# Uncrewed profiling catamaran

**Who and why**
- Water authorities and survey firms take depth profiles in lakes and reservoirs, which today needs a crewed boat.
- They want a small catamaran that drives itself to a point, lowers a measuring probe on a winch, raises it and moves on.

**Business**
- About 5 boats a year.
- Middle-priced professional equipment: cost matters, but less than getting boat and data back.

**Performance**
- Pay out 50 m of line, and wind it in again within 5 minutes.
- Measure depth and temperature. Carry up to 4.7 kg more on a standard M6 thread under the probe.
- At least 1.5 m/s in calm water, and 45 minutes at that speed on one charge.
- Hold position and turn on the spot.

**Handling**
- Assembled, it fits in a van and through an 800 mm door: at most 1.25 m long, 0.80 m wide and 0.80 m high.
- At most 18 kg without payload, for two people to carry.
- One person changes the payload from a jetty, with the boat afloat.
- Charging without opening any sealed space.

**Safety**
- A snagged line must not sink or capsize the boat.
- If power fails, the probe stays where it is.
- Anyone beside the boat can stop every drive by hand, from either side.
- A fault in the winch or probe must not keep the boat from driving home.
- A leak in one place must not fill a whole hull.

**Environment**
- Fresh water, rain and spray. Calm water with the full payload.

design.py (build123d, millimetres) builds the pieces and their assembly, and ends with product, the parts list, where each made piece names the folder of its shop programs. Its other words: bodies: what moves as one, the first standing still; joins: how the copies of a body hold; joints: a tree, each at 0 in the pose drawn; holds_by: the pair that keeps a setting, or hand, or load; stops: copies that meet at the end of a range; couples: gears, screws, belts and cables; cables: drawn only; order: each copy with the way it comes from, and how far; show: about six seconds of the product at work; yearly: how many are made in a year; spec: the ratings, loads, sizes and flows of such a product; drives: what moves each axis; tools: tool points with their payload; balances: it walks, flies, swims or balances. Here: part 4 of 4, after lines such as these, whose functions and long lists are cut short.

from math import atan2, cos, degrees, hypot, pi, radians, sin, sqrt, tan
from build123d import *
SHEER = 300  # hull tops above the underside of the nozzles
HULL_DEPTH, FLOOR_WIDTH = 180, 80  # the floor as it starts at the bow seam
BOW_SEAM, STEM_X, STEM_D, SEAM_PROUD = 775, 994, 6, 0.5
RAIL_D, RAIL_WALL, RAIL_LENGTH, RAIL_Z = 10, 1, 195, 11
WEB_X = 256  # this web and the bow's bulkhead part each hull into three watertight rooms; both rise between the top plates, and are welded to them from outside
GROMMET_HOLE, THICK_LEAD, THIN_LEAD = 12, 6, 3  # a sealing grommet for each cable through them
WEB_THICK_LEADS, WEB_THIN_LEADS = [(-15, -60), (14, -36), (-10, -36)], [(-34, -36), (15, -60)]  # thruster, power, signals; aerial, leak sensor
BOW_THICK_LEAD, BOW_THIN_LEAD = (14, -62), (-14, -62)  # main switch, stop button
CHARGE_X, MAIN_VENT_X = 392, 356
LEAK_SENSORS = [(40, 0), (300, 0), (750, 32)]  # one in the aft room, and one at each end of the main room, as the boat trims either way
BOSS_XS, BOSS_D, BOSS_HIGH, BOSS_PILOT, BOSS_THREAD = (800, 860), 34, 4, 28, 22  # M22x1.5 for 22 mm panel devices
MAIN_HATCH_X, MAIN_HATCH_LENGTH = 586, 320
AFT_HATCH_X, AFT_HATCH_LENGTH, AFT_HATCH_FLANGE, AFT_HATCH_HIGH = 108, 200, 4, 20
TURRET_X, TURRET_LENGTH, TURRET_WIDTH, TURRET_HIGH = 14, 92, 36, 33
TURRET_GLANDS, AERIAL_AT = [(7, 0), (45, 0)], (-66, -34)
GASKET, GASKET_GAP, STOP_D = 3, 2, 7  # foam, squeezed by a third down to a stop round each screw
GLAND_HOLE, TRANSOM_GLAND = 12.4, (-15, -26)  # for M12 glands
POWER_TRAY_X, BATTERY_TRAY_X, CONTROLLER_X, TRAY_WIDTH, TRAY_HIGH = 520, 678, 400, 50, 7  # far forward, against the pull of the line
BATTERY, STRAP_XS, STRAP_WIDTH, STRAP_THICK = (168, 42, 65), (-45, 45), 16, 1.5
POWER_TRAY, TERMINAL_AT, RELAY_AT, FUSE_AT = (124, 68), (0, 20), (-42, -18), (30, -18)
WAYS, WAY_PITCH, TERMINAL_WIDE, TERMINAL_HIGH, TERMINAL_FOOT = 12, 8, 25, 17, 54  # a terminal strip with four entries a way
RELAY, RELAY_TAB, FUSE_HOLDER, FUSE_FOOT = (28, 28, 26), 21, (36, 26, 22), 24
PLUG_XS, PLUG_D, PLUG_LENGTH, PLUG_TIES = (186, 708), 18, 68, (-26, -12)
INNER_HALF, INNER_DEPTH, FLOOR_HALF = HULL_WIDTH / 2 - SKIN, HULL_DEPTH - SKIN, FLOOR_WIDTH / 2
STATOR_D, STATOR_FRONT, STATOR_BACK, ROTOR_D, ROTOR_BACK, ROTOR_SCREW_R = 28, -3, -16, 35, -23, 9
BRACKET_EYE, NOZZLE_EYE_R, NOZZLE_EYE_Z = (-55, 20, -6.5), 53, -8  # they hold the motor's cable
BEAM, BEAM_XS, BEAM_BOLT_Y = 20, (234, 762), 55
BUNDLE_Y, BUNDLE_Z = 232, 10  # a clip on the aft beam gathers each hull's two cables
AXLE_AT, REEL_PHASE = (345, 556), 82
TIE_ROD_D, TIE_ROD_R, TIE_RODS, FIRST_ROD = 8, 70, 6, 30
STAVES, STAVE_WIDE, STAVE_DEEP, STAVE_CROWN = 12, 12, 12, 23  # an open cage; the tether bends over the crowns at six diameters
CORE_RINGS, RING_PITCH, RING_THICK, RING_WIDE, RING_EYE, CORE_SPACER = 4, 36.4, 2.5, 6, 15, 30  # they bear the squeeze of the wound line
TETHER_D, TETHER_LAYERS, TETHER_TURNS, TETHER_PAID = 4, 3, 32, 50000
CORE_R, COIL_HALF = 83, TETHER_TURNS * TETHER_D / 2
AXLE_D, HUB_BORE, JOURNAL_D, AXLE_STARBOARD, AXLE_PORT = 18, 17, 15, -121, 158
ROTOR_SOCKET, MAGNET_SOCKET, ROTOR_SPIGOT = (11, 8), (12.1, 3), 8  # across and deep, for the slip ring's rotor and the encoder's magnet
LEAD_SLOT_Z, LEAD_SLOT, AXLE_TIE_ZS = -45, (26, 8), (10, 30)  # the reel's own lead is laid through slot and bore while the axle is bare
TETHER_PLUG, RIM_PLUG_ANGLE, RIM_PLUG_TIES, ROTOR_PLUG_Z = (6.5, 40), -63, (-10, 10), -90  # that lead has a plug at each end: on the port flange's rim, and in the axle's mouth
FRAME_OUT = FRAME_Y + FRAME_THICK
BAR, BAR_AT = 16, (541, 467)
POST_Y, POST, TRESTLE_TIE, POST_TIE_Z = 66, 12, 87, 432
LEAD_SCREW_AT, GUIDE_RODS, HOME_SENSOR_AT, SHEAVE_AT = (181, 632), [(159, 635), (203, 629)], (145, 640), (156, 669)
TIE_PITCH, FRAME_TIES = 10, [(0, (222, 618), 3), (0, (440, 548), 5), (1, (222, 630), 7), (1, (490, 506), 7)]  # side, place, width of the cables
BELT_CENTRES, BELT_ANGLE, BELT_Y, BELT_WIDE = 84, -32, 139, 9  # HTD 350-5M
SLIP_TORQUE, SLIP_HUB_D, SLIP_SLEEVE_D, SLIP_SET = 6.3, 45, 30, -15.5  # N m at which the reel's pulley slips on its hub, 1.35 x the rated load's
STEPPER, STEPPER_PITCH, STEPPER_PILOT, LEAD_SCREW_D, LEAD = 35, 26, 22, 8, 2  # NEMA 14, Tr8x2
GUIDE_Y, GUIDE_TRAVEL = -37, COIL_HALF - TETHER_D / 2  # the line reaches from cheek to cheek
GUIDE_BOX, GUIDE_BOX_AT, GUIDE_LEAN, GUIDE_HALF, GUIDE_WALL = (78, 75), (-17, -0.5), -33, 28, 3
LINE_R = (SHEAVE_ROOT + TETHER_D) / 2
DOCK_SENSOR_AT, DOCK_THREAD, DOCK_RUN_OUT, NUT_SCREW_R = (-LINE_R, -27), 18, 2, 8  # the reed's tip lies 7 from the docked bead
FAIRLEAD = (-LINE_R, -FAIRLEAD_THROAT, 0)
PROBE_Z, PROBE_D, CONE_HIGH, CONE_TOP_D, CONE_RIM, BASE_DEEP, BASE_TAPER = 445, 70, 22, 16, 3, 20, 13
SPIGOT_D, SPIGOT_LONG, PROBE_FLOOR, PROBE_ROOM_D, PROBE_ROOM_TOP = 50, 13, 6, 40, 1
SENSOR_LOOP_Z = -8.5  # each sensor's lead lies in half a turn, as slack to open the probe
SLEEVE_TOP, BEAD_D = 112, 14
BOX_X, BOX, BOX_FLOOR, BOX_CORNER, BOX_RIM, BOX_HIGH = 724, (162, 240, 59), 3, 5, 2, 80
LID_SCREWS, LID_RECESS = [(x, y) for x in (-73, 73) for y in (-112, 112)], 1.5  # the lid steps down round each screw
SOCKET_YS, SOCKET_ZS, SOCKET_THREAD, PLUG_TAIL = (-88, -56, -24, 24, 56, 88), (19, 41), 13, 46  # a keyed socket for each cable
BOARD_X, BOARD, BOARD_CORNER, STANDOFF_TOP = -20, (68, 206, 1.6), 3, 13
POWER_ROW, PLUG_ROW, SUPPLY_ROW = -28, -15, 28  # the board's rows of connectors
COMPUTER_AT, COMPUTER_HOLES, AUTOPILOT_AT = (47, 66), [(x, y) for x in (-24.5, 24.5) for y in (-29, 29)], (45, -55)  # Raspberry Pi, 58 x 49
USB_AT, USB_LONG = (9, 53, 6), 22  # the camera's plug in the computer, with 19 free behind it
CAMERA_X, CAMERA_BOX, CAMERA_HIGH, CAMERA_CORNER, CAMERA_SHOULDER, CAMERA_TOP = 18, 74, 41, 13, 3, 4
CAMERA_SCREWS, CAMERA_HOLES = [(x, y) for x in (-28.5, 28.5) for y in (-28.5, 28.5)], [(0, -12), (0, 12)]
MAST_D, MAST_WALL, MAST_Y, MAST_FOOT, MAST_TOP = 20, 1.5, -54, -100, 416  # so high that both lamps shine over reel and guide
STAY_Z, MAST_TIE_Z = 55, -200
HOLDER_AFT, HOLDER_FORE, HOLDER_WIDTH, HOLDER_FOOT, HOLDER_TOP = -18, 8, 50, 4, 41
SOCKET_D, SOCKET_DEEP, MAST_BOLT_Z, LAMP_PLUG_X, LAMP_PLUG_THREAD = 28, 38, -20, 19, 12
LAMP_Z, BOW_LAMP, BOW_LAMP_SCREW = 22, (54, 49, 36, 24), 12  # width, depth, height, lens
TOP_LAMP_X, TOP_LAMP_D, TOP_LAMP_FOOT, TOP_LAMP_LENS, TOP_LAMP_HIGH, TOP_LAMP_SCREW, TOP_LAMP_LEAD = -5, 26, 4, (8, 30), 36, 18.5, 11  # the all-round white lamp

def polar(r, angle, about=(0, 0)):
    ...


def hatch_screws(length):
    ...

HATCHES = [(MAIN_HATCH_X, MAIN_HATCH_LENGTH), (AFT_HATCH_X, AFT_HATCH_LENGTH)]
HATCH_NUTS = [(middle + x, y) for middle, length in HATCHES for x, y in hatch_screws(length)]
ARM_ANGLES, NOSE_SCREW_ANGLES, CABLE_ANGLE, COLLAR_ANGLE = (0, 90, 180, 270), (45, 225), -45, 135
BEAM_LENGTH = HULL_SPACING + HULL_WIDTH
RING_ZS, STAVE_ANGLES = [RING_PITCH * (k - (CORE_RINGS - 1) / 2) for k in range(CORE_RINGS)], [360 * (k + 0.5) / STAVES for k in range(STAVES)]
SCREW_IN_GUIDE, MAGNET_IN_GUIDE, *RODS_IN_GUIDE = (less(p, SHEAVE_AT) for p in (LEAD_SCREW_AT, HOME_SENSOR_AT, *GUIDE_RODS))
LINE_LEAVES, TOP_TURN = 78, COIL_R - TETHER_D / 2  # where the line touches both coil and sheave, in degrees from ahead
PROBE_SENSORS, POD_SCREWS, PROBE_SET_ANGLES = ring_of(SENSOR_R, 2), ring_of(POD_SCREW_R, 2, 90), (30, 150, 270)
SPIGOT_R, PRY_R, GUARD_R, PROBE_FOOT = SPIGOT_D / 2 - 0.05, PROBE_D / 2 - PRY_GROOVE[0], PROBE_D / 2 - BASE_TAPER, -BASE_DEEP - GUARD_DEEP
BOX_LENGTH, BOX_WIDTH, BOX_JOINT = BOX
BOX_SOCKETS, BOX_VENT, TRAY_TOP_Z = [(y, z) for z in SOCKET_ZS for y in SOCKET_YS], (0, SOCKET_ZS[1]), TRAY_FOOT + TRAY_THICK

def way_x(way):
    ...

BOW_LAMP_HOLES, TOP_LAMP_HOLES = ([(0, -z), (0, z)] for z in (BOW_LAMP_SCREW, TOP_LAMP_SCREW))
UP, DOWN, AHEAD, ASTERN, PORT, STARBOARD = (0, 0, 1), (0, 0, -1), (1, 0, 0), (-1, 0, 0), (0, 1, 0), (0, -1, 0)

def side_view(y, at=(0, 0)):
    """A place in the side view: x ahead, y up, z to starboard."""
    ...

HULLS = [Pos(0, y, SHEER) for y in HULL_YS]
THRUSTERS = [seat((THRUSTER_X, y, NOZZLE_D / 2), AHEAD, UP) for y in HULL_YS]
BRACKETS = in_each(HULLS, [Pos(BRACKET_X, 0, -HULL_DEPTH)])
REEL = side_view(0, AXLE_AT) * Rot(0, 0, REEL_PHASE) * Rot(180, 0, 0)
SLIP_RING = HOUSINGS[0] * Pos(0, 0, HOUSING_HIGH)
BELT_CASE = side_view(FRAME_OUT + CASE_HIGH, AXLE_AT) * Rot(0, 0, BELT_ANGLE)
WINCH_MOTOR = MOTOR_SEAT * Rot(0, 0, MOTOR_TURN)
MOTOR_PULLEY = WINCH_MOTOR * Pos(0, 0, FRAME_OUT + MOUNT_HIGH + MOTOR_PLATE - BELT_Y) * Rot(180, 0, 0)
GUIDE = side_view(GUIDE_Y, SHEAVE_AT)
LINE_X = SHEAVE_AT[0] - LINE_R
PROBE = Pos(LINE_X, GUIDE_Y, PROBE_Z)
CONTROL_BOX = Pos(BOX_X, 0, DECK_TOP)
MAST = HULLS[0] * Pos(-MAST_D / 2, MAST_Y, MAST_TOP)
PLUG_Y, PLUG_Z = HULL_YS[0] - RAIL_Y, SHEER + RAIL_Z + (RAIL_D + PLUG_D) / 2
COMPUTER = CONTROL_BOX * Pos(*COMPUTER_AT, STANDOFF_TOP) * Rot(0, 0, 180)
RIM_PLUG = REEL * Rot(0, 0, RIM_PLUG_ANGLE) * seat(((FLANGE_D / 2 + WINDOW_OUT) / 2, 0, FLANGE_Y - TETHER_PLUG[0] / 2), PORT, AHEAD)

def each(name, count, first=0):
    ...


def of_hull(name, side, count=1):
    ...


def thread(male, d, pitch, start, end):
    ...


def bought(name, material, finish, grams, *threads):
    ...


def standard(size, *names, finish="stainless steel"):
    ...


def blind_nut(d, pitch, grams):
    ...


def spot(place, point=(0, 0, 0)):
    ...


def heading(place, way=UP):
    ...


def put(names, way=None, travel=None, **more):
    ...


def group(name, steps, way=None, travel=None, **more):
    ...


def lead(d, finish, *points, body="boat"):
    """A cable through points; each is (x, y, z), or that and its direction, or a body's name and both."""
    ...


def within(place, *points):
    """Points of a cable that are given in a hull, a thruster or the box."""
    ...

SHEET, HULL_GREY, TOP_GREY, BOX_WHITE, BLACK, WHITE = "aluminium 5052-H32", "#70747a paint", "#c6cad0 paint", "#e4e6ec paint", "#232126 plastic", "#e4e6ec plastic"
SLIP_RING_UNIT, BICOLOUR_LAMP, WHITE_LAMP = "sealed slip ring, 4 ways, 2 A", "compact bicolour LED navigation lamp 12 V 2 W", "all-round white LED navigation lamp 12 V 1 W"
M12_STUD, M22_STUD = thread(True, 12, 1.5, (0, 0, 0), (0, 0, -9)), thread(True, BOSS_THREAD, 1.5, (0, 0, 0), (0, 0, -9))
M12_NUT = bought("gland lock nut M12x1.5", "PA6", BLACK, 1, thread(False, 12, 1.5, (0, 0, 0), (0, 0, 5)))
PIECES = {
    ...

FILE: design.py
    "Socket nut": bought("panel nut M13x1", "PA6", BLACK, 0.5, thread(False, SOCKET_THREAD, 1, (0, 0, 0), (0, 0, 3))),
    "Box plug": bought("keyed cable plug SP13 with seal, IP68, 2 to 9 poles, to 13 A", "PA6", BLACK, 9, thread(False, SOCKET_THREAD, 1, (0, 0, 4), (0, 0, 9))),
    "USB plug": bought("USB-A plug", "PVC", BLACK, 4),
    "Charge socket": bought("charge socket M12 with seal and screw cap, IP68, 2 poles, 10 A", "PA6", "#8e929c plastic", 6, M12_STUD), "Charge nut": M12_NUT,
    "Leak sensor": bought("potted leak sensor with two electrodes", "PA6", BLACK, 2),
    "Grommet": bought("push-in sealing grommet IP67, hole 12, cable 6", "rubber EPDM", "black rubber", 1), "Small grommet": bought("push-in sealing grommet IP67, hole 12, cable 3", "rubber EPDM", "black rubber", 1),
    "Computer": bought("single-board computer Raspberry Pi 4 with heat sink, 5 V 5 W", "FR4", "green plastic", 55),
    "Autopilot": bought("autopilot with inertial unit and compass, 5 V 2 W", "ABS", BLACK, 40),
    "Camera": bought("USB dome camera 5 V 1 W", "ABS", "#5a5c64 plastic", 40, *[thread(False, 3, 0.5, (x, y, 0), (x, y, 6)) for x, y in CAMERA_HOLES]),
    "Dome": bought("camera dome 66 mm", "acrylic", "clear", 19),
    "Saddle": bought("heavy pipe saddle clip 20 mm, 16 x 2", "stainless steel 316", "stainless steel", 18), "Stay clip": bought("pipe clip 20 mm with eye", "brass C260", "brass", 10),
    "Lamp plug": bought("sealed plug with panel socket M10, 2 poles", "PA6", "#30242c plastic", 10, thread(True, 10, 1.5, (0, 0, 0), (0, 0, -8))),
    "Reflector": bought("self-adhesive red reflector 46 x 13", "acrylic", "#d04850 plastic", 2),
    "Bow lamp": bought(BICOLOUR_LAMP, "ABS", WHITE, 35, *[thread(False, 4, 0.7, (0, y, z), (7, y, z)) for y, z in BOW_LAMP_HOLES]),
    "Green lens": bought(BICOLOUR_LAMP, "PC", "#10e0a0 plastic", 5), "Red lens": bought(BICOLOUR_LAMP, "PC", "#94503c plastic", 5),
    "White lamp": bought(WHITE_LAMP, "ABS", WHITE, 15), "White lens": bought(WHITE_LAMP, "PC", "#9a9ca4 plastic", 5),
    "Deck plug": bought("sealed in-line plug and socket, 4 poles, 5 A", "PA6", "#1c1c24 plastic", 22),
    "Hatch nut": blind_nut(4, 0.7, 1.4), "Saddle nut": blind_nut(4, 0.7, 1.4), "Beam nut": blind_nut(5, 0.8, 1.7),
    "Hatch spacer": bought("spacer ring 7x4.3x2", "aluminium 6061-T6", "aluminium", 0.13), **dict.fromkeys(("Dock cable tie", "Probe cable tie", "Loom tie", "Axle tie", "Tether tie", "Mast tie"), bought("cable tie 2.5 mm", "PA6", BLACK, 0.3)),
    "Post tie": bought("cable tie 2.5 mm", "PA6", WHITE, 0.3), "Vent": bought("membrane pressure vent M12x1.5 IP68, with seal", "PA6", "#8e929c plastic", 2, M12_STUD), "Vent nut": M12_NUT,
    **standard("ISO7380 M3x6", "Propeller screw", "Board screw", "Board tray screw"), **standard("ISO7380 M3x10", "Stepper screw"),
    **standard("ISO7380 M3x8", "Slip ring screw", "Yoke screw", "Encoder screw", "Guide cover screw", "Cap screw", "Hood screw", "Camera housing screw", "Camera screw"),
    **standard("ISO7380 M3x12", "Pad screw", "Housing screw", "Lead nut screw"),
    **standard("ISO7380 M4x8", "Main hatch screw", "Saddle screw", "Gearbox screw"), **standard("ISO7380 M4x10", "Hub screw", "Plate screw"),
    **standard("ISO7380 M4x12", "Aft hatch screw", "Tie rod screw", "Mount screw", "White lamp screw"), **standard("ISO7380 M4x16", "Underdeck screw", "Frame foot screw", "Guide rod screw", "Case screw", "Bow lamp screw"),
    **standard("ISO7380 M4x20", "Foot bolt"), **standard("ISO7380 M4x25", "Trestle screw"), **standard("ISO7380 M4x35", "Mast bolt"),
    **standard("ISO7380 M5x16", "Frame screw", "Bracket bolt"), **standard("ISO7380 M5x25", "Beam bolt"), **standard("ISO7380 M5x40", "Deck bolt"),
    **standard("ISO4762 M2.5x6", "Computer screw"), **standard("ISO10642 M4x30", "Lid screw"),
    **standard("ISO4026 M3x3", "Collar screw"), **standard("ISO4026 M4x12", "Probe set screw"), **standard("ISO4026 M5x6", "Axle set screw", "Pulley set screw"),
    **standard("TAPPING 2.9x9.5", "Tray screw", "Arm screw", "Pod screw"), **standard("TAPPING 2.9x13", "Nose screw"),
    **standard("ISO10511 M4", "Foot nut", "Frame foot nut", "Case nut", "Mast nut"), **standard("ISO7040 M5", "Deck nut"), **standard("ISO4035 M8", "Sensor nut"),
    **standard("ISO7089 M4", "Underdeck washer", "Plate washer"), **standard("ISO7089 M5", "Deck washer"), **standard("ISO7089 M8", "Sensor washer"), **standard("ISO2338 5x40", "Sheave pin"),
    **standard("INSERT M2.5x4", "Computer insert", finish="brass"), **standard("INSERT M4x8", "Trestle insert", "Mount insert", "Lamp insert", finish="brass"),
    **standard("INSERT M3x5", "Pad insert", "Guide insert", "Cap insert", "Hood insert", "Board insert", "Camera insert", finish="brass"),
}

SIDES = ("starboard", "port")
TRANSOMS, PROPELLERS = ("Starboard transom-1", "Port transom-1"), ("Starboard propeller-1", "Port propeller-1")
TIES_ON_FRAMES = ["Dock cable tie-1", "Probe cable tie-1", *each("Loom tie", 2)]


def joined(names, to, how):
    return [[name, to, how] for name in ([names] if isinstance(names, str) else names)]


def grommets(side):
    """Those of the web, and those of the bow's bulkhead."""
    thick, thin = of_hull("Grommet", side, len(WEB_THICK_LEADS) + 1), of_hull("Small grommet", side, len(WEB_THIN_LEADS) + 1)
    return thick[:-1] + thin[:-1], [thick[-1], thin[-1]]


def top_nuts(side):
    """Those of the main top plate, and those of the aft one."""
    hatch, beam, main = of_hull("Hatch nut", side, len(HATCH_NUTS)), of_hull("Beam nut", side, 4), len(hatch_screws(MAIN_HATCH_LENGTH))
    return hatch[:main] + beam[2:], hatch[main:] + beam[:2]


def hull_joins(side):
    """The hull is TIG-welded all round: the web to bottom and sides while the hull is open, and then from above, in one seam with the two top plates that butt on it.
    The blind nuts are pressed in before that, and paint and bedding sealant close their seams.
    Trays, sensors and spacers are bonded with polyurethane, the controller with thermal tape. The thruster's bolts go in with insulating paste."""
    one = lambda name: f"{name}-{side + 1}"
    bottom, top, bulkhead, bows = one("Hull bottom"), one("Hull top"), one("Bow bulkhead"), [one("Left bow plate"), one("Right bow plate")]
    sides, rails, across = of_hull("Hull side", side, 2), of_hull("Grab rail", side, 4), [TRANSOMS[side], bulkhead, one("Web frame")]
    (web_grommets, bow_grommets), (main_nuts, aft_nuts), aft_top = grommets(side), top_nuts(side), one("Aft top")
    return [
        *joined(across, bottom, "weld"), *joined([one("Web frame"), bulkhead], top, "weld"), *joined([TRANSOMS[side], one("Web frame")], aft_top, "weld"),
        *[join for k, plate in enumerate(sides) for join in joined([*across, bottom, top, aft_top, *rails[k::2]], plate, "weld")],
        *joined([*bows, one("Forefoot"), one("Bow top")], bulkhead, "weld"), [*bows, "weld"],
        *[[plate, one(name), "weld"] for plate in bows for name in ("Forefoot", "Stem bar", "Bow top")], *joined(of_hull("Bow boss", side, 2), one("Bow top"), "weld"),
        *joined(main_nuts, top, "press"), *joined(aft_nuts, aft_top, "press"), *joined(of_hull("Keel boss", side, 2), bottom, "weld"),
        *joined([one("Battery tray"), one("Power tray"), one("Speed controller"), *of_hull("Leak sensor", side, len(LEAK_SENSORS))], bottom, "glue"),
        *joined(of_hull("Hatch spacer", side, len(hatch_screws(MAIN_HATCH_LENGTH))), one("Main hatch"), "glue"),
        *joined(web_grommets, one("Web frame"), "snap"), *joined(bow_grommets, bulkhead, "snap"),
        *joined(of_hull("Battery strap", side, 2), one("Battery"), "tie"), *joined(of_hull("Battery strap", side, 2), one("Battery tray"), "tie"),
        *joined(of_hull("Thruster sleeve", side, 2), one("Stator base"), "press"), [one("Thruster stator"), one("Stator base"), "glue"],
        *joined(of_hull("Pad insert", side, 4), one("Nozzle"), "press")]


# Screws that turn or shake and have no lock nut (propellers, collars, hubs, tie rods, pulleys, motors, probe) go in with threadlocker.
JOINS = [
    *hull_joins(0), *hull_joins(1), *joined(each("Saddle nut", 4), TRANSOMS[0], "press"), *joined(each("Trestle insert", 4), "Trestle-1", "press"),
    *joined(each("Bundle clip", 2), "Cross beam-1", "glue"),
    *[[f"Reel bearing outer ring-{k}", f"Bearing housing-{k}", "press"] for k in (1, 2)], *joined(each("Reel bearing inner ring", 2), "Axle-1", "press"),
    ["Circlip-1", "Axle-1", "snap"], ["Encoder magnet-1", "Axle-1", "glue"], *joined(["Axle-1", "Slip ring rotor-1"], "Rotor sleeve-1", "press"),
    *[[stave, ring, "glue"] for stave in each("Stave", STAVES) for ring in each("Core ring", CORE_RINGS)],
    *joined(each("Axle tie", 2), "Axle-1", "tie"), *[[tie, other, "tie"] for tie in each("Tether tie", 2) for other in ("Reel flange-2", "Tether plug-1")], ["Post tie-1", "Trestle-1", "tie"],
    *joined(each("Rim tie", 2), "Reel flange-2", "tie"), ["Screw end bush-1", "Starboard frame-1", "press"], *joined(each("Mount insert", 6), "Motor mount-1", "press"),
    *[[name, f"{SIDES[side].capitalize()} frame-1", "tie"] for name, (side, _, _) in zip(TIES_ON_FRAMES, FRAME_TIES)],
    *joined(each("Guide insert", 3) + each("Hood insert", 2) + each("Guide bush", 4) + ["Sheave pin-1"], "Guide housing-1", "press"), *joined(each("Cap insert", 2), "Guide cap-1", "press"), ["Home magnet-1", "Guide cover-1", "glue"],
    *joined(each("Sheave bearing outer ring", 2), "Sheave-1", "press"), *joined(each("Bumper", 2), "Guide rod-2", "glue"), ["Stop bead-1", "Probe penetrator-1", "glue"],
    *joined(each("Board insert", 6) + each("Computer insert", 4), "Board tray-1", "press"), ["Autopilot-1", "Board tray-1", "glue"], ["USB plug-1", "Computer-1", "press"],
    *joined(each("Camera insert", 4), "Camera housing-1", "press"), ["Dome-1", "Camera housing-1", "glue"],
    *joined(each("Saddle", 2) + ["Stay clip-1"], "Mast-1", "clamp"), *joined(each("Lamp insert", 2), "Lamp holder-1", "press"), ["Reflector-1", "Lamp holder-1", "glue"],
    ["Mast cap-1", "Mast-1", "press"], ["Mast tie-1", "Mast-1", "tie"], ["White lens-1", "White lamp-1", "glue"], *joined(["Green lens-1", "Red lens-1"], "Bow lamp-1", "glue"),
    *[[f"Plug tie-{k + 1}", other, "tie"] for k in range(4) for other in (f"Deck plug-{k // 2 + 1}", f"Grab rail-{k // 2 * 2 + 1}")]]


def thruster_steps(side):
    one, place = lambda name: f"{name}-{side + 1}", THRUSTERS[side]
    front, back = of_hull("Thruster sleeve", side, 2)
    core = [put(one("Stator base")), put(front, AHEAD, 20), put(back, ASTERN, 20), put(one("Thruster stator"), ASTERN, 30),
            *group(f"{SIDES[side]} rotor", [put(one("Thruster rotor")), put(PROPELLERS[side], ASTERN, 40), put(of_hull("Propeller screw", side, 2), ASTERN, 15)], ASTERN, 50),
            put(one("Shaft collar"), AHEAD, 20), put(one("Collar screw"), heading(place, (*polar(1, COLLAR_ANGLE), 0)), 30),
            put(one("Nose cone"), AHEAD, 30), put(of_hull("Nose screw", side, 2), AHEAD, 40)]
    return [put(one("Nozzle")), put(of_hull("Pad insert", side, 4), UP, 15), *group(f"{SIDES[side]} motor", core, AHEAD, 60),
            *[put(name, heading(place, (*polar(1, angle), 0)), 25) for name, angle in zip(of_hull("Arm screw", side, 4), ARM_ANGLES)],
            put(one("Thruster bracket"), UP, 20), put(of_hull("Pad screw", side, 4), UP, 30)]


def hull_steps(side):
    one, name = lambda name: f"{name}-{side + 1}", SIDES[side]
    main, aft = (len(hatch_screws(length)) for _, length in HATCHES)
    transom = [put(TRANSOMS[side])] + [put(each("Saddle nut", 4), AHEAD, 15)] * (side == 0)
    top, aft_top = ([put(one(plate)), put(nuts, DOWN, 15)] for plate, nuts in zip(("Hull top", "Aft top"), top_nuts(side)))
    (web_grommets, bow_grommets), (aft_leak, main_leak, fore_leak) = grommets(side), of_hull("Leak sensor", side, len(LEAK_SENSORS))
    lid = [put(one("Main hatch")), put(of_hull("Hatch spacer", side, main), DOWN, 10)]
    tray = [put(one("Power tray")), put([one("Terminal block"), one("Drive relay"), one("Fuse holder")], UP, 20), put(of_hull("Tray screw", side, 5), UP, 40)]
    hatch = [put(one("Aft hatch")), put([*each("Gland", 2, 2 + 2 * side), ("Satellite receiver-1", "Radio-1")[side], one("Vent")], UP, 30),
             put([*each("Gland nut", 2, 2 + 2 * side), one("Aerial nut"), one("Vent nut")], DOWN, 45)]
    return [
        put(one("Hull bottom")), put(of_hull("Keel boss", side, 2), UP, 100), put(one("Web frame"), UP, 100),
        *[put(plate, way, 20) for plate, way in zip(of_hull("Hull side", side, 2), (STARBOARD, PORT))],
        *(group(f"{name} transom", transom, ASTERN, 20) if side == 0 else [put(TRANSOMS[side], ASTERN, 20)]), put(one("Bow bulkhead"), AHEAD, 20),
        put(one("Forefoot"), DOWN, 20), put(one("Left bow plate"), PORT, 100), put(one("Right bow plate"), STARBOARD, 100), put(one("Stem bar"), AHEAD, 20),
        put(one("Bow top"), UP, 20), put(of_hull("Bow boss", side, 2), UP, 20), *group(f"{name} top", top, UP, 40), *group(f"{name} aft top", aft_top, UP, 40), put(of_hull("Grab rail", side, 4), UP, 30),
        *group(f"{name} thruster", thruster_steps(side), DOWN, 30), put(of_hull("Bracket bolt", side, 2), DOWN, 130),
        put(one("Gland"), ASTERN, 30), put(one("Gland nut"), path=[[40, 0, 0], [0, 0, 70]]), put([one("Stop button"), one("Main switch")], UP, 60),
        put(web_grommets, path=[[-100, 0, 0], [0, 0, 100]]), put(bow_grommets, path=[[-80, 0, 0], [0, 0, 100]]),
        put([one("Charge socket"), f"Vent-{side + 3}"], UP, 30), put([one("Charge nut"), f"Vent nut-{side + 3}"], path=[[0, 0, -20], [120, 0, 0], [0, 0, 60]]),
        put(aft_leak, UP, 220), put([main_leak, one("Speed controller")], path=[[0, 0, 40], [180, 0, 0], [0, 0, 180]]), *group(f"{name} tray", tray, UP, 220),
        *[put(piece, path=[[0, 0, 40], [-50, 0, 0], [0, 0, 180]]) for piece in (fore_leak, one("Battery tray"), one("Battery"))],
        put(of_hull("Battery strap", side, 2), in_place="tied"), put([one("Main hatch gasket"), one("Aft hatch gasket")], UP, 30),
        *group(f"{name} main hatch", lid, UP, 30), put(of_hull("Main hatch screw", side, main), UP, 30), *group(f"{name} hatch", hatch, UP, 30), put(of_hull("Aft hatch screw", side, aft), UP, 60)]


def frame_steps(side, way, inward):
    return [put(("Starboard frame-1", "Port frame-1")[side]), put(f"Bearing housing-{side + 1}", way, 20), put(of_hull("Housing screw", side, 3), inward, 20),
            put([f"Reel bearing outer ring-{side + 1}", f"Reel bearing inner ring-{side + 1}"], way, 20)]


TO_FLATS = heading(REEL, AHEAD)
CAGE_STEPS = [put(each("Core ring", CORE_RINGS)), *[put(name, heading(REEL, (*polar(1, angle), 0)), 30) for name, angle in zip(each("Stave", STAVES), STAVE_ANGLES)]]
# The reel's lead is tied to the bare axle, with one plug hanging out of its bore; the other end is led up a spoke of the port flange.
REEL_STEPS = [
    put("Axle-1"), put(each("Axle tie", 2), in_place="tied"), put("Reel hub-1", STARBOARD, 70), put("Reel hub-2", PORT, 100), put(each("Axle set screw", 2), TO_FLATS, 25),
    put("Reel flange-1", STARBOARD, 50), put(each("Hub screw", 3), STARBOARD, 50), put(each("Tie rod", TIE_RODS), PORT, 250), put(each("Tie rod screw", TIE_RODS), STARBOARD, 50),
    put(each("Core spacer", TIE_RODS), PORT, 250), *group("cage", CAGE_STEPS, PORT, 240), put(each("Core spacer", TIE_RODS, TIE_RODS), PORT, 110),
    put("Reel flange-2", PORT, 80), put(each("Hub screw", 3, 3) + each("Tie rod screw", TIE_RODS, TIE_RODS), PORT, 80)]
GUIDE_STEPS = [
    put("Guide housing-1"), put(each("Guide insert", 3) + each("Guide bush", 2) + ["Sheave pin-1", "Hood insert-2"], PORT, 60), put(each("Guide bush", 2, 2), PORT, 40),
    put(["Dock sensor-1", "Hood insert-1"], STARBOARD, 30),
    *group("sheave", [put("Sheave-1"), *[put([f"Sheave bearing outer ring-{k}", f"Sheave bearing inner ring-{k}"], STARBOARD, 20) for k in (1, 2)]], PORT, 50),
    put("Guide cover-1", PORT, 40), put(["Guide cover screw-1", "Home magnet-1", "Lead nut-1"], PORT, 20), put(each("Lead nut screw", 2), PORT, 20),
    put("Guide hood-1", heading(GUIDE, (*polar(1, GUIDE_LEAN + 90), 0)), 50), put("Hood screw-1", STARBOARD, 15), put("Hood screw-2", PORT, 15)]
MOUNT_STEPS = [put("Motor mount-1"), put(each("Mount insert", 3), PORT, 20), put(each("Mount insert", 3, 3), STARBOARD, 20)]
CASE_STEPS = [put("Belt case-1"), put("Reel encoder-1", PORT, 20), put(each("Encoder screw", 2), STARBOARD, 70)]
# The belt is hung on the motor's pulley, and slides onto the reel's as the drive goes on.
DRIVE_STEPS = [
    put("Motor plate-1"), put(["Winch motor-1", "Winch motor shaft-1"], PORT, 40), put(each("Gearbox screw", 4), STARBOARD, 50),
    put("Motor pulley-1", STARBOARD, 50), put("Pulley set screw-1", heading(MOTOR_PULLEY, AHEAD), 50), put("Belt-1", path=[heading(BELT_CASE, (30, 0, 0)), [0, -30, 0]])]
WINCH_STEPS = [
    *frame_steps(1, PORT, STARBOARD), *group("mount", MOUNT_STEPS, PORT, 20), put(each("Yoke screw", 3), PORT, 50), put(each("Mount screw", 3), STARBOARD, 20),
    put(["Guide stepper-1", "Lead screw-1"], PORT, 230), put(each("Stepper screw", 4), STARBOARD, 230), put("Sensor washer-1", PORT, 30), put("Home sensor-1", PORT, 30), put("Sensor nut-1", STARBOARD, 30),
    put(["Cross bar-1", *each("Guide rod", 2)], STARBOARD, 30), put(["Frame screw-2", *each("Guide rod screw", 2, 2)], PORT, 50), put("Bumper-2", STARBOARD, 210),
    *group("guide", GUIDE_STEPS, STARBOARD, 120), put("Bumper-1", STARBOARD, 20), *group("reel", REEL_STEPS, STARBOARD, 280),
    *group("starboard frame", frame_steps(0, STARBOARD, PORT) + [put("Screw end bush-1", PORT, 15)], STARBOARD, 40), put(["Frame screw-1", *each("Guide rod screw", 2)], STARBOARD, 30),
    put(["Circlip-1", "Rotor sleeve-1"], STARBOARD, 15),
    put("Rotor plug-1", STARBOARD, 60),  # mated outside the axle's end, and pushed in ahead of the slip ring; it comes out with it again
    put(["Slip ring stator-1", "Slip ring rotor-1"], STARBOARD, 30), put(each("Slip ring screw", 3), STARBOARD, 50), put("Slip ring plug-1", STARBOARD, 20),
    put(["Slip hub-1", "Reel pulley-1", "Encoder magnet-1"], PORT, 50), put("Axle set screw-3", TO_FLATS, 60),
    *group("drive", DRIVE_STEPS, PORT, 50), put(each("Plate washer", 3), PORT, 50), put(each("Plate screw", 3), PORT, 50), *group("belt case", CASE_STEPS, PORT, 100),
    put(["Case nut-1", "Case nut-3"], path=[[0, -1, 0], [0, 0, 220]]), put("Case nut-2", path=[[0, -1, 0], [0, 0, -220]]), put(each("Case screw", 3), PORT, 100),
    put(TIES_ON_FRAMES, in_place="tied")]
# The sensors go into the open base, and their leads are joined to the module before the base closes the room.
PROBE_STEPS = [
    put("Probe cone-1"), put("Probe penetrator-1", UP, 20), put("Stop bead-1", UP, 20), put("Pod module-1", DOWN, 20), put(each("Pod screw", 2), DOWN, 30), put("Probe O-ring-1", DOWN, 15),
    *group("probe base", [put("Probe base-1"), put(["Pressure sensor-1", "Temperature sensor-1"], DOWN, 20)], DOWN, 20),
    *[put(name, (*polar(1, angle), 0), 15) for name, angle in zip(each("Probe set screw", 3), PROBE_SET_ANGLES)]]
CAMERA_STEPS = [put("Camera housing-1"), put(each("Camera insert", 4), DOWN, 15), put("Camera-1", UP, 20), put(each("Camera screw", 2), DOWN, 55), put("Dome-1", UP, 40)]
LID_STEPS = [put("Box lid-1"), put("Box gasket-1", DOWN, 10), put("Camera gasket-1", UP, 10), *group("camera", CAMERA_STEPS, UP, 20), put(each("Camera housing screw", 4), DOWN, 35)]
BOX_STEPS = [
    put("Control box-1"), *[put(each("Box socket", 6, first), path=[[15, 0, 0], [0, 0, 65]]) for first in (0, 6)], put(each("Socket nut", 12) + ["Vent-5"], ASTERN, 20), put("Vent nut-5", path=[[15, 0, 0], [0, 0, 45]]),
    *group("board tray", [put("Board tray-1"), put(each("Board insert", 6) + each("Computer insert", 4), UP, 15)], UP, 65), put(each("Board tray screw", 4), UP, 65),
    put(["Computer-1", "Carrier board-1", "Autopilot-1"], UP, 65), put(each("Board screw", 6) + each("Computer screw", 4), UP, 65), put("USB plug-1", path=[[0, -12, 0], [0, 0, 55]]),
    *group("lid", LID_STEPS, UP, 20), put(each("Lid screw", len(LID_SCREWS)), UP, 40)]
MAST_STEPS = [
    put("Lamp holder-1"), put(each("Lamp insert", 2), UP, 15), put(["Bow lamp-1", "Green lens-1", "Red lens-1"], AHEAD, 30), put("Reflector-1", ASTERN, 20), put(each("Bow lamp screw", 2), ASTERN, 40),
    put(["White lamp-1", "White lens-1"], UP, 20), put(each("White lamp screw", 2), UP, 45), put("Lamp plug-1", DOWN, 15), put("Mast-1", DOWN, 50),
    put("Mast bolt-1", STARBOARD, 45), put("Mast nut-1", PORT, 20), put("Stay clip-1", DOWN, 180), put("Mast cap-1", DOWN, 20)]
DECK_STEPS = [
    put("Deck-1"), put(each("Foot angle", 2), UP, 20), put(each("Foot bolt", 4), UP, 50),
    *group("trestle", [put("Trestle-1"), put(each("Trestle insert", 2), DOWN, 15), put(each("Trestle insert", 2, 2), UP, 15)], UP, 20), *group("box", BOX_STEPS, UP, 20),
    put(each("Underdeck washer", 10), DOWN, 20), put(each("Foot nut", 4) + each("Underdeck screw", 6), DOWN, 25)]
ORDER = [
    *group("starboard hull", hull_steps(0)), put(each("Cross beam", 2), UP, 30), put(each("Beam spacer", 12), UP, 30), *group("port hull", hull_steps(1), DOWN, 120), put(each("Beam bolt", 8) + each("Bundle clip", 2), UP, 40),
    *group("deck", DECK_STEPS, UP, 40), put(each("Deck washer", 4), UP, 20), put(each("Deck bolt", 4), UP, 50), put(each("Deck nut", 4), DOWN, 30),
    *group("winch", WINCH_STEPS, UP, 200), put(each("Trestle screw", 2), UP, 40), put(each("Frame foot screw", 2), STARBOARD, 25), put(each("Frame foot screw", 2, 2), PORT, 25),
    put(each("Frame foot nut", 2), PORT, 40), put(each("Frame foot nut", 2, 2), STARBOARD, 40),
    *group("mast", MAST_STEPS, ASTERN, 100), put(each("Saddle", 2), ASTERN, 40), put(each("Saddle screw", 4), ASTERN, 30),
    put(each("Deck plug", 2), UP, 30), *[put(each("Box plug", 6, first), path=[[-15, 0, 0], [0, 0, 90]]) for first in (0, 6)],
    put(each("Plug tie", 4) + ["Post tie-1", "Mast tie-1"], in_place="tied"),
    # The tether is potted into the probe on the bench. Its other end is plugged in at the rim and wound on; then the line is laid over the sheave, and the cap closes the guide.
    put("Tether plug-1", UP, 100), put(each("Tether tie", 2) + each("Rim tie", 2), in_place="tied"), put("Tether coil-1", in_place="wound"), *group("probe", PROBE_STEPS, ASTERN, 200),
    *group("guide cap", [put("Guide cap-1"), put(each("Cap insert", 2), PORT, 15)], heading(GUIDE, (*polar(1, GUIDE_LEAN + 135), 0)), 80), put(each("Cap screw", 2), PORT, 20)]

# Supply and signals
#   Each hull: pack 14.8 V, 10 Ah -> 30 A fuse -> drive relay (40 A) -> speed controller (30 A) -> thruster (24 A at the peak), on 4 mm leads of 3.3 mm2.
#     Charge socket on the hull top -> 10 A fuse -> pack, at 16.8 V and 5 A; the hatch stays shut.
#   To the box: each pack -> 10 A fuse -> main switch -> dark hull cable -> diodes on the carrier board, 9 A at the most; back through the same cable and the terminal block.
#   Terminal strip, from aft: 1 leak sensors, 2 and 3 the aerial's data, 4 its 5 V, 5 thruster pulse, 6 and 7 stop loop, 8 relay coil, 9 and 10 ground, 11 switched plus, 12 fused plus.
#     A hull's three leak sensors lie in parallel, and their returns share one ferrule.
#   From the joined packs, each behind a resettable fuse of its own: lamps (0.25 A of 0.5, switched); probe (0.02 A of 0.14, switched; through slip ring and coil, with RS-485); service plug (0.5 A).
#   Control rail, 14.8 V behind a 3 A fuse of its own, 1.5 A: stop circuit, converter, and a short-circuit-proof 5 V regulator each for satellite receiver and radio, which the white hull cables reach.
#     With both main switches off, nothing draws current.
#   5 V, 2 A from the board's converter: winch controller, computer and its camera, and autopilot. It leaves the box only for the encoder, through 33 ohms, which pass 0.15 A into a short.
#   Stop circuit, through the white hull cables: control rail -> 1.1 A fuse -> starboard stop button -> second pole of the starboard main switch -> port stop button -> second pole of the port main switch
#     -> the coils of both drive relays and of the board's relay. So either button, and either main switch, cuts both propellers, the winch and the guide.
#   Drive rail, behind a 7.5 A fuse of its own and the board's relay: interlocked MOSFET bridge with shunt -> winch motor (5.3 A, pulsed down to 12 V, cut off at 6.5 A); stepper driver (1 A) -> guide stepper.
#     A fault in the winch, its encoder, the tether or the probe leaves thrusters, radio and lamps alive. The worm and the lead screw hold without power.
#   Inputs of the winch controller: reel encoder, home sensor, dock sensor, winch current, each pack's voltage, and the six leak sensors. The autopilot's pulses reach the speed controllers through the white hull cables.
# Limits of line and thrust. The line leaves 576 above the thrust line, so each newton of thrust ahead against it sinks the transoms by 2.4 mm.
#   The slip hub limits the line to 68 N on the top layer and 74 N on the first, hauling or held, for a rated 50 N. It lies behind the worm, so a snag can't stall the motor either.
#     Hauling carries on through a wave's jerk, and stops after 3 s of unbroken slip; paying out stops when the probe's pressure stops rising. A probe that leaves its dock unasked is hauled home.
#   Until the dock sensor reports the probe home, the boat keeps station stern to wind and current: both thrusters together give 20 N astern and 5 N ahead at the most, and nothing ahead while the hub slips.
#     Snagged at 74 N with those 5 N, the transoms keep 14 mm of freeboard and the boat 5.6 N m of righting moment.
#   With the probe home, thrust changes by 8 N a second at the most, and is held to 60 N, or to 30 N if the trim at rest shows a payload.
#   At any time the autopilot takes back thrust ahead from 8 degrees of trim by the stern, to nothing at 10, where the winch also pays out a line that is not docked.
DARK, PALE, RED, BLUE, ORANGE = "#26262e rubber", "#e8e8ec rubber", "#c02020 rubber", "#2c58a8 rubber", "#ee5a30 rubber"
TRAY_TOP, TURRET_TOP = TRAY_HIGH - INNER_DEPTH, GASKET_GAP + TURRET_HIGH
LINE_X_ON_COIL, LINE_Z_ON_COIL = polar(TOP_TURN, LINE_LEAVES, AXLE_AT)
SIGNAL_X, POWER_X = (AFT_HATCH_X + x for x, _ in TURRET_GLANDS)


def to_box(y, row):
    """The tail of a plug on the control box."""
    return within(CONTROL_BOX, ((-BOX_LENGTH / 2 - PLUG_TAIL, y, SOCKET_ZS[row]), AHEAD))


def pigtail(y, row):
    """From a socket of the control box to the keyed plug on the board behind it."""
    x, z, start = BOARD_X + (POWER_ROW, PLUG_ROW)[row], SOCKET_ZS[row], 10 - BOX_LENGTH / 2
    rise = [((x - 20, y, z), AHEAD)] if row else [((x - 15, y, z + 7), UP), ((x - 7.5, y, z + 14.5), AHEAD), ((x, y, z + 7), DOWN)]
    return lead(2.5, RED, *within(CONTROL_BOX, ((start, y, z), AHEAD), *rise, ((x, y, STANDOFF_TOP + BOARD[2]), DOWN)))

def hull_cables(side):
    hull, out = HULLS[side], 2 * side - 1
    terminal = lambda number, row, way=DOWN: ((POWER_TRAY_X + TERMINAL_AT[0] + way_x(number), TERMINAL_AT[1] + 9 * row, TRAY_TOP + TERMINAL_HIGH), way)
    relay = lambda x, y, way: ((POWER_TRAY_X + RELAY_AT[0] + x, RELAY_AT[1] + y, TRAY_TOP + RELAY[2]), way)
    fuse = lambda x, y, way: ((POWER_TRAY_X + FUSE_AT[0] + x, FUSE_AT[1] + y, TRAY_TOP + FUSE_HOLDER[2]), way)
    pack = lambda y: ((BATTERY_TRAY_X - BATTERY[0] / 2, y, -122), ASTERN)
    controller = lambda y: ((CONTROLLER_X + 30, y, 6 - INNER_DEPTH), ASTERN)
    leak = lambda k: ((*LEAK_SENSORS[k], 5 - INNER_DEPTH), UP)
    over_tray = lambda x, y, z: (POWER_TRAY_X + x, y, z)
    web = lambda at, way: [((WEB_X + 8 * k * way[0], *at), way) for k in (-1, 1)]
    bow = lambda at: [((BOW_SEAM + x, *at), ASTERN) for x in (8, -8)]
    turret = lambda x: [((x, 0, TURRET_TOP - 10), UP), ((x, 0, TURRET_TOP + 24), UP)]
    motor = lambda r, z, way: ((*polar(r, CABLE_ANGLE), z), way)
    bundle = lambda k: ((BEAM_XS[0], out * (BUNDLE_Y + k * THICK_LEAD / 2), SHEER + BEAM + BUNDLE_Z), AHEAD)
    (thruster_way, power_way, signal_way), (aerial_way, leak_way) = WEB_THICK_LEADS, WEB_THIN_LEADS
    return [
        lead(4, RED, *within(hull, pack(-8), fuse(12, -6, DOWN))),
        lead(4, RED, *within(hull, fuse(-12, -6, UP), (over_tray(-8, -24, -124), ASTERN), relay(7, -7, DOWN))),
        lead(4, RED, *within(hull, relay(-7, -7, UP), (over_tray(-64, -20, -126), ASTERN), controller(-8))),
        lead(4, DARK, *within(hull, pack(4), (over_tray(20, 1, -128), ASTERN), over_tray(-50, 2, -150), controller(8))),
        lead(2, PALE, *within(hull, ((CONTROLLER_X + 30, 0, 9 - INNER_DEPTH), AHEAD), (over_tray(-45, -2, -134), AHEAD), terminal(5, -1))),
        lead(2, DARK, *within(hull, relay(7, 7, UP), (over_tray(-10, -4, -122), AHEAD), terminal(8, -1))),
        lead(THIN_LEAD, DARK, *within(hull, ((BOSS_XS[0] - 4, 0, BOSS_HIGH - 34), DOWN), *bow(BOW_THIN_LEAD), (630, -30, -70), over_tray(20, 2, -95), terminal(7, -1))),
        lead(THIN_LEAD, DARK, *within(hull, ((BOSS_XS[0] + 5, 0, BOSS_HIGH - 34), DOWN), ((sum(BOSS_XS) / 2, -2, -48), AHEAD), ((BOSS_XS[1] - 5, -3, BOSS_HIGH - 34), UP))),  # the stop loop, to the switch's second pole
        lead(THICK_LEAD, PALE, *within(hull, ((BOSS_XS[1] + 3, 3, BOSS_HIGH - 34), DOWN), *bow(BOW_THICK_LEAD), (630, 30, -70), over_tray(62, 30, -95), terminal(12, 1))),
        lead(THIN_LEAD, DARK, *within(hull, ((AFT_HATCH_X + AERIAL_AT[0], AERIAL_AT[1], GASKET_GAP + AFT_HATCH_HIGH - 9), DOWN), (110, -34, -40), *web(aerial_way, AHEAD), over_tray(-75, -10, -100), terminal(3, -1))),
        lead(THIN_LEAD, BLUE, *within(hull, leak(0), (130, 12, -100), *web(leak_way, AHEAD), over_tray(-85, 26, -112), terminal(1, 1))),
        lead(THIN_LEAD, BLUE, *within(hull, leak(1), (350, 16, -136), over_tray(-70, 12, -126), terminal(1, -1))),
        lead(THIN_LEAD, BLUE, *within(hull, leak(2), (715, 38, -140), (600, 42, -130), over_tray(10, 38, -118), over_tray(-26, 16, -120), terminal(1, -1))),
        lead(THICK_LEAD, DARK, *within(hull, ((CONTROLLER_X - 30, 0, 6 - INNER_DEPTH), ASTERN), (318, -12, -116), *web(thruster_way, ASTERN), ((14, *TRANSOM_GLAND), ASTERN), ((-45, *TRANSOM_GLAND), ASTERN),
                                       ((-92, -30, -85), DOWN), (-55, -4, -170), ((20, BRACKET_EYE[1], BRACKET_EYE[2] - HULL_DEPTH), AHEAD)),
             *within(BRACKETS[side], *[((BRACKET_EYE[0] + x, *BRACKET_EYE[1:]), AHEAD) for x in (-5, 5)]),
             *within(THRUSTERS[side], motor(NOZZLE_EYE_R, NOZZLE_EYE_Z - 5, UP), motor(NOZZLE_EYE_R, 6, UP), ((*polar(33, CABLE_ANGLE), 27), (*polar(-1, CABLE_ANGLE), 0)), motor(12, 6, DOWN), motor(12, STATOR_FRONT, DOWN))),
        lead(2.5, RED, *within(hull, fuse(12, 7, UP), (over_tray(43, 0, -136), PORT), terminal(12, -1))),
        lead(2.5, DARK, *within(hull, pack(15), (over_tray(46, 13, -118), ASTERN), terminal(10, -1))),
        lead(2.5, RED, *within(hull, ((CHARGE_X, -2, -14), DOWN), over_tray(-20, -14, -62), fuse(0, 0, DOWN))),
        lead(2.5, DARK, *within(hull, ((CHARGE_X, 2, -14), DOWN), over_tray(-20, 20, -56), terminal(10, 1))),
        lead(THICK_LEAD, DARK, *within(hull, terminal(11, 1, UP), over_tray(-40, 32, -84), *web(power_way, ASTERN), *turret(POWER_X), ((POWER_X, 0, 84), UP)),
             (178, out * 260, 412), (198, out * 244, 368), bundle(-1), (300, out * 195, 328), (370, out * 162, 334), (440, out * 135, 334), (530, out * 104, 342), *to_box(out * 88, 0)),
        lead(THICK_LEAD, PALE, *within(hull, terminal(5, 1, UP), over_tray(-80, 6, -82), *web(signal_way, ASTERN), (155, -6, -32), *turret(SIGNAL_X)),
             (126, out * 270, 405), (158, out * 268, 430), (186, out * 258, 384), bundle(1), (310, out * 222, 312), (395, out * 182, 326), (450, out * 140, 347), (520, out * 110, 366), *to_box(out * 88, 1))]


def on_reel(angle, r, y):
    x, z = polar(r, angle, AXLE_AT)
    return x, y, z


def tied(k, out=0, up=0):
    """A cable's way through one of the frame ties."""
    side, (x, z), wide = FRAME_TIES[k]
    return (x, (2 * side - 1) * (FRAME_OUT + wide / 2 + out), z + up), AHEAD


def along_port_frame(out, up):
    """Down the top edge of the port frame and over the cross bar."""
    return [tied(2, out, up), (280, 113 + out, 634 + up), (352, 113 + out, 619 + up), (440, 112 + out, 570 + up), (468, 110 + out, 528 + up), tied(3, out, up), (522, 112 + out, 508 + up)]


def down_the_post(y):
    """Through the tie on the trestle's port post."""
    return (BAR_AT[0] + POST / 2 + 2, POST_Y + y, POST_TIE_Z), DOWN


# The dock sensor's cable starts as a spiral cord, which stretches over the guide's travel.
SPIRAL = [((x, -86 - k, z), (cos(radians(a + 90)), -0.08, sin(radians(a + 90)))) for k, a in enumerate(range(180, 1351, 90)) for x, z in [polar(9, a, (LINE_X, SHEAVE_AT[1] + DOCK_SENSOR_AT[1] - 20))]]

CABLES = [
    *hull_cables(0), *hull_cables(1),
    lead(TETHER_D, ORANGE, (LINE_X_ON_COIL, GUIDE_Y, LINE_Z_ON_COIL), *[("line guide", spot(GUIDE, (*polar(LINE_R, a), 0)), heading(GUIDE, (*polar(1, a + 90), 0))) for a in (LINE_LEAVES, 130, 180)],
         ("line guide", spot(GUIDE, FAIRLEAD), DOWN), *[("probe", spot(PROBE, (0, 0, z)), DOWN) for z in (SLEEVE_TOP, PROBE_ROOM_TOP + 4)]),
    *[lead(1.2, RED, *within(PROBE, ((x, y, 7 - BASE_DEEP), UP), *[((*polar(x, a), SENSOR_LOOP_Z), (*polar(x, a + 90), 0)) for a in (30, 90, 150)], ((-x, y, PROBE_ROOM_TOP - 5), UP)), body="probe")
      for x, y in PROBE_SENSORS],
    lead(TETHER_D, ORANGE, on_reel(84, CORE_R + TETHER_D / 2, COIL_HALF), on_reel(86, 108, 76), on_reel(89, 134, 80), on_reel(102, 143, 81), on_reel(120, 141, 82),
         *within(RIM_PLUG, ((0, 0, TETHER_PLUG[1] / 2), DOWN)), body="reel"),
    # From the rim down a spoke and along the axle; the loop before the slot lets the rotor's plug be drawn out of the bore.
    lead(THIN_LEAD, DARK, *within(RIM_PLUG, ((0, 0, -TETHER_PLUG[1] / 2), DOWN)), on_reel(164, 135, 83), on_reel(172, 112, 84), on_reel(181, 72, 83), on_reel(172, 42, 74), on_reel(120, 20, 54),
         *within(REEL, *[(((AXLE_D + THIN_LEAD) / 2, 0, z), DOWN) for z in reversed(AXLE_TIE_ZS)], ((32, 0, -2), AHEAD), ((52, 0, -20), DOWN), ((30, 0, LEAD_SLOT_Z + 6), ASTERN),
                 ((7, 0, LEAD_SLOT_Z + 1), (-3, 0, -4)), ((0, 0, LEAD_SLOT_Z - 18), DOWN), ((0, 0, ROTOR_PLUG_Z + TETHER_PLUG[1] / 2), DOWN)), body="reel"),
    lead(THIN_LEAD, DARK, *within(REEL, (0, 0, ROTOR_PLUG_Z - TETHER_PLUG[1] / 2), (0, 0, AXLE_STARBOARD + ROTOR_SOCKET[1] - 1)), body="reel"),
    lead(5, BLUE, (spot(SLIP_RING, (0, 0, 54)), STARBOARD), (324, -200, 532), (302, -190, 480), (318, -165, 458), (356, -135, 492), (402, -114, 540), tied(1), (484, -112, 545), (528, -112, 520),
         (572, -106, 474), (566, -92, 415), (558, -76, 372), *to_box(-56, 0)),
    lead(5, DARK, (spot(WINCH_MOTOR, (100, 0, -19.5)), heading(WINCH_MOTOR, AHEAD)), (322, 166, 392), (360, 130, 346), (450, 100, 334), (541, 82, 335), *to_box(56, 0)),
    lead(4, ORANGE, ((LEAD_SCREW_AT[0], FRAME_OUT + 34, LEAD_SCREW_AT[1]), PORT), ((194, 154, 632), AHEAD), ((207, 136, 631), STARBOARD), *along_port_frame(-1.5, -1.4), (548, 84, 495), (554, 72, 465), down_the_post(3.5), (556, 62, 392), *to_box(56, 1)),
    lead(3, PALE, (spot(BELT_CASE, (0, 0, -9)), PORT), (368, 192, 570), (420, 170, 580), *along_port_frame(2, 0)[4:], (552, 86, 498), (556, 68, 465), down_the_post(-0.5), (556, 46, 392), *to_box(24, 1)),
    lead(3, DARK, ((HOME_SENSOR_AT[0], FRAME_OUT + 9.6, HOME_SENSOR_AT[1]), PORT), (158, 132, 654), (196, 122, 655), *along_port_frame(0, 2), (546, 80, 502), (555, 63, 465), down_the_post(-4), (556, 40, 385), (566, -6, 370), *to_box(-24, 1)),
    lead(3, "#5a4a34 rubber", ("line guide", spot(GUIDE, (*DOCK_SENSOR_AT, GUIDE_HALF + 8)), STARBOARD), *SPIRAL, (160, -112, 608), tied(0), (252, -110, 586), (276, -110, 520), (274, -110, 440),
         (279, -114, 366), (330, -120, 340), (440, -116, 336), (541, -82, 350), *to_box(-56, 1)),
    lead(4, PALE, *within(MAST, ((LAMP_PLUG_X, 0, -SOCKET_DEEP - 42), DOWN), ((MAST_D / 2 + 2, 0, MAST_TIE_Z), DOWN)), (6, -336, 440), (-8, -344, 395), (16, -346, 368), (85, -344, 350), ((PLUG_XS[0] - PLUG_LENGTH / 2, PLUG_Y, PLUG_Z), AHEAD)),
    *[lead(1.6, colour, *within(MAST, (LAMP_PLUG_X, y, 8 - SOCKET_DEEP), (LAMP_PLUG_X, y, HOLDER_FOOT))) for y, colour in ((-1, RED), (1, DARK))],
    *[lead(1.6, colour, *within(MAST, ((HOLDER_FORE, TOP_LAMP_LEAD + y, LAMP_Z - 8), ASTERN), ((TOP_LAMP_X, TOP_LAMP_LEAD + y, LAMP_Z + 5), UP), ((TOP_LAMP_X, TOP_LAMP_LEAD + y, HOLDER_TOP), UP)))
      for y, colour in ((-1, RED), (1, DARK))],
    lead(4, BLUE, ((PLUG_XS[0] + PLUG_LENGTH / 2, PLUG_Y, PLUG_Z), AHEAD), (258, -318, 328), (268, -240, 346), (280, -165, 342), (312, -130, 350), (365, -116, 364), (430, -113, 371), (495, -98, 350), (546, -88, 340),
         (570, -48, 342), *to_box(-24, 0)),
    lead(4, DARK, ((PLUG_XS[1] - PLUG_LENGTH / 2, PLUG_Y, PLUG_Z), ASTERN), (632, -318, 316), (596, -236, 316), (574, -160, 333), (560, -60, 331), (566, 4, 340), *to_box(24, 0)),
    lead(3, "#b8bcc4 rubber", spot(MAST, (9, -MAST_D / 2 - 5, STAY_Z - MAST_TOP)), (44, PLUG_Y, SHEER + RAIL_Z + RAIL_D / 2)),  # mast stay
    *[pigtail(y, row) for row in (0, 1) for y in SOCKET_YS],
    lead(3, RED, *within(CONTROL_BOX, ((BOARD_X + SUPPLY_ROW, COMPUTER_AT[1], STANDOFF_TOP + 5), UP), ((40, COMPUTER_AT[1] + 12, 50), AHEAD)), *within(COMPUTER, ((-24.5, -22, 10), DOWN))),
    lead(3, RED, *within(CONTROL_BOX, ((BOARD_X + SUPPLY_ROW, AUTOPILOT_AT[1], STANDOFF_TOP + 5), UP), ((25, AUTOPILOT_AT[1], 46), AHEAD), ((*AUTOPILOT_AT, TRAY_TOP_Z + 18), DOWN))),
    lead(4, DARK, *within(CONTROL_BOX, ((CAMERA_X, 0, BOX_HIGH + GASKET_GAP + CAMERA_HIGH), DOWN), ((CAMERA_X, 0, BOX_HIGH), DOWN), (26, -14, 54), ((36, -23, 33), DOWN)),
         *within(COMPUTER, ((USB_AT[0], USB_AT[1] + USB_LONG, USB_AT[2]), STARBOARD)))]

PAY_OUT = radians(TOP_TURN)
HAUL_IN, CAST = 83, 240  # mm up to the dock; degrees of the reel that put the probe under water

product = {
    "name": "Autonomous survey catamaran with profiling winch",
    "yearly": 5,
    "balances": True,  # it floats
    "pieces": PIECES,
    "bodies": {
        "boat": ["Hull bottom-1"],
        **{f"{name} propeller": [PROPELLERS[side], *of_hull("Thruster rotor", side), *of_hull("Shaft collar", side), *of_hull("Collar screw", side), *of_hull("Propeller screw", side, 2)]
           for side, name in enumerate(SIDES)},
        "reel": ["Axle-1", "Circlip-1", "Tether coil-1", "Tether plug-1", "Rotor plug-1", "Slip ring rotor-1", "Rotor sleeve-1", "Slip hub-1", "Encoder magnet-1", *each("Reel hub", 2), *each("Reel flange", 2), *each("Axle set screw", 3),
                 *each("Hub screw", 6), *each("Tie rod", TIE_RODS), *each("Tie rod screw", 2 * TIE_RODS), *each("Rim tie", 2), *each("Reel bearing inner ring", 2),
                 *each("Stave", STAVES), *each("Core ring", CORE_RINGS), *each("Core spacer", 2 * TIE_RODS), *each("Axle tie", 2), *each("Tether tie", 2)],
        "reel pulley": ["Reel pulley-1"],
        "winch motor": ["Winch motor shaft-1", "Motor pulley-1", "Pulley set screw-1"],
        "lead screw": ["Lead screw-1"],
        "line guide": ["Guide housing-1", "Guide cover-1", "Lead nut-1", "Guide hood-1", "Home magnet-1", "Dock sensor-1", "Sheave pin-1", *each("Sheave bearing inner ring", 2),
                       *each("Guide insert", 3), "Guide cover screw-1", "Guide cap-1", *each("Cap insert", 2), *each("Cap screw", 2), *each("Lead nut screw", 2), *each("Guide bush", 4), *each("Hood insert", 2), *each("Hood screw", 2)],
        "sheave": ["Sheave-1", *each("Sheave bearing outer ring", 2)],
        "probe": ["Probe cone-1", "Probe base-1", "Probe O-ring-1", "Pressure sensor-1", "Temperature sensor-1", "Pod module-1", "Probe penetrator-1", "Stop bead-1",
                  *each("Probe set screw", 3), *each("Pod screw", 2)]},
    "joins": JOINS,
    "joints": [
        *[{"name": f"{name} propeller", "type": "hinge", "on": "boat", "moves": f"{name} propeller", "at": spot(place), "axis": AHEAD} for name, place in zip(SIDES, THRUSTERS)],
        {"name": "reel", "type": "hinge", "on": "boat", "moves": "reel", "at": spot(REEL), "axis": STARBOARD},
        {"name": "slip clutch", "type": "hinge", "on": "reel", "moves": "reel pulley", "at": spot(REEL, (0, 0, BELT_Y)), "axis": STARBOARD, "holds_by": ["Slip hub-1", "Reel pulley-1"]},
        {"name": "winch motor", "type": "hinge", "on": "boat", "moves": "winch motor", "at": spot(MOTOR_PULLEY), "axis": STARBOARD},
        {"name": "line guide", "type": "slide", "on": "boat", "moves": "line guide", "at": spot(GUIDE, (*RODS_IN_GUIDE[0], 0)), "axis": PORT, "range": [-GUIDE_TRAVEL - GUIDE_Y, GUIDE_TRAVEL - GUIDE_Y]},
        {"name": "lead screw", "type": "hinge", "on": "boat", "moves": "lead screw", "at": spot(side_view(0, LEAD_SCREW_AT)), "axis": PORT},
        {"name": "sheave", "type": "hinge", "on": "line guide", "moves": "sheave", "at": spot(GUIDE), "axis": STARBOARD},
        {"name": "probe", "type": "cord", "on": "line guide", "moves": "probe", "at": spot(GUIDE, FAIRLEAD), "axis": DOWN, "range": [-HAUL_IN, TETHER_PAID]}],
    "stops": [{"joint": "line guide", "at": side * GUIDE_TRAVEL - GUIDE_Y, "between": pair} for side, pair in ((-1, ["Guide housing-1", "Bumper-1"]), (1, ["Guide cover-1", "Bumper-2"]))],
    "couples": [
        {"follows": "winch motor", "drive": "reel", "between": ["Motor pulley-1", "Reel pulley-1"], "belt": "Belt-1"},
        {"follows": "lead screw", "drive": "line guide", "ratio": -360 / LEAD, "between": ["Lead screw-1", "Lead nut-1"]},
        {"follows": "probe", "drive": "reel", "ratio": PAY_OUT, "drum": "Tether coil-1"}],
    "drives": [
        *[{"joint": f"{name} propeller", "by": [f"Thruster stator-{side + 1}", f"Thruster rotor-{side + 1}"], "rated": 0.4, "peak": 0.5, "speed": 18000} for side, name in enumerate(SIDES)],
        {"joint": "reel", "by": ["Winch motor-1", "Winch motor shaft-1"], "rated": SLIP_TORQUE, "peak": SLIP_TORQUE, "speed": 144, "brake": True},  # the slip hub passes no more
        {"joint": "line guide", "by": ["Guide stepper-1", "Lead screw-1"], "rated": 80, "peak": 120, "speed": 15}],
    "tools": [{"on": "Probe base-1", "at": spot(PROBE, (0, 0, PROBE_FOOT)), "payload_kg": 4.7}],  # 50 N on the line with the probe
    "cables": CABLES,
    "order": ORDER,
    "show": [
        {"move": {"starboard propeller": 2160, "port propeller": -2160}, "seconds": 1.5, "steady": True},
        {"move": {"reel": CAST, "sheave": round(CAST * PAY_OUT / radians(LINE_R)), "line guide": 80}, "seconds": 2},
        {"light": True, "seconds": 0.5},
        {"move": {"reel": 0, "sheave": 0, "line guide": 0}, "seconds": 2},
        {"move": {"starboard propeller": 3600, "port propeller": -720}, "seconds": 1, "steady": True}],
    "spec": {
        "size": [None, BEAM_LENGTH, None], "volts": 14.8, "mates": [["Probe base-1", "M6"]],
        "grams": 13000,
        "loads": [{"on": "Sheave-1", "newtons": 115, "way": [1, 0, -1]}, {"joint": "reel", "newton_metres": SLIP_TORQUE}]},
}
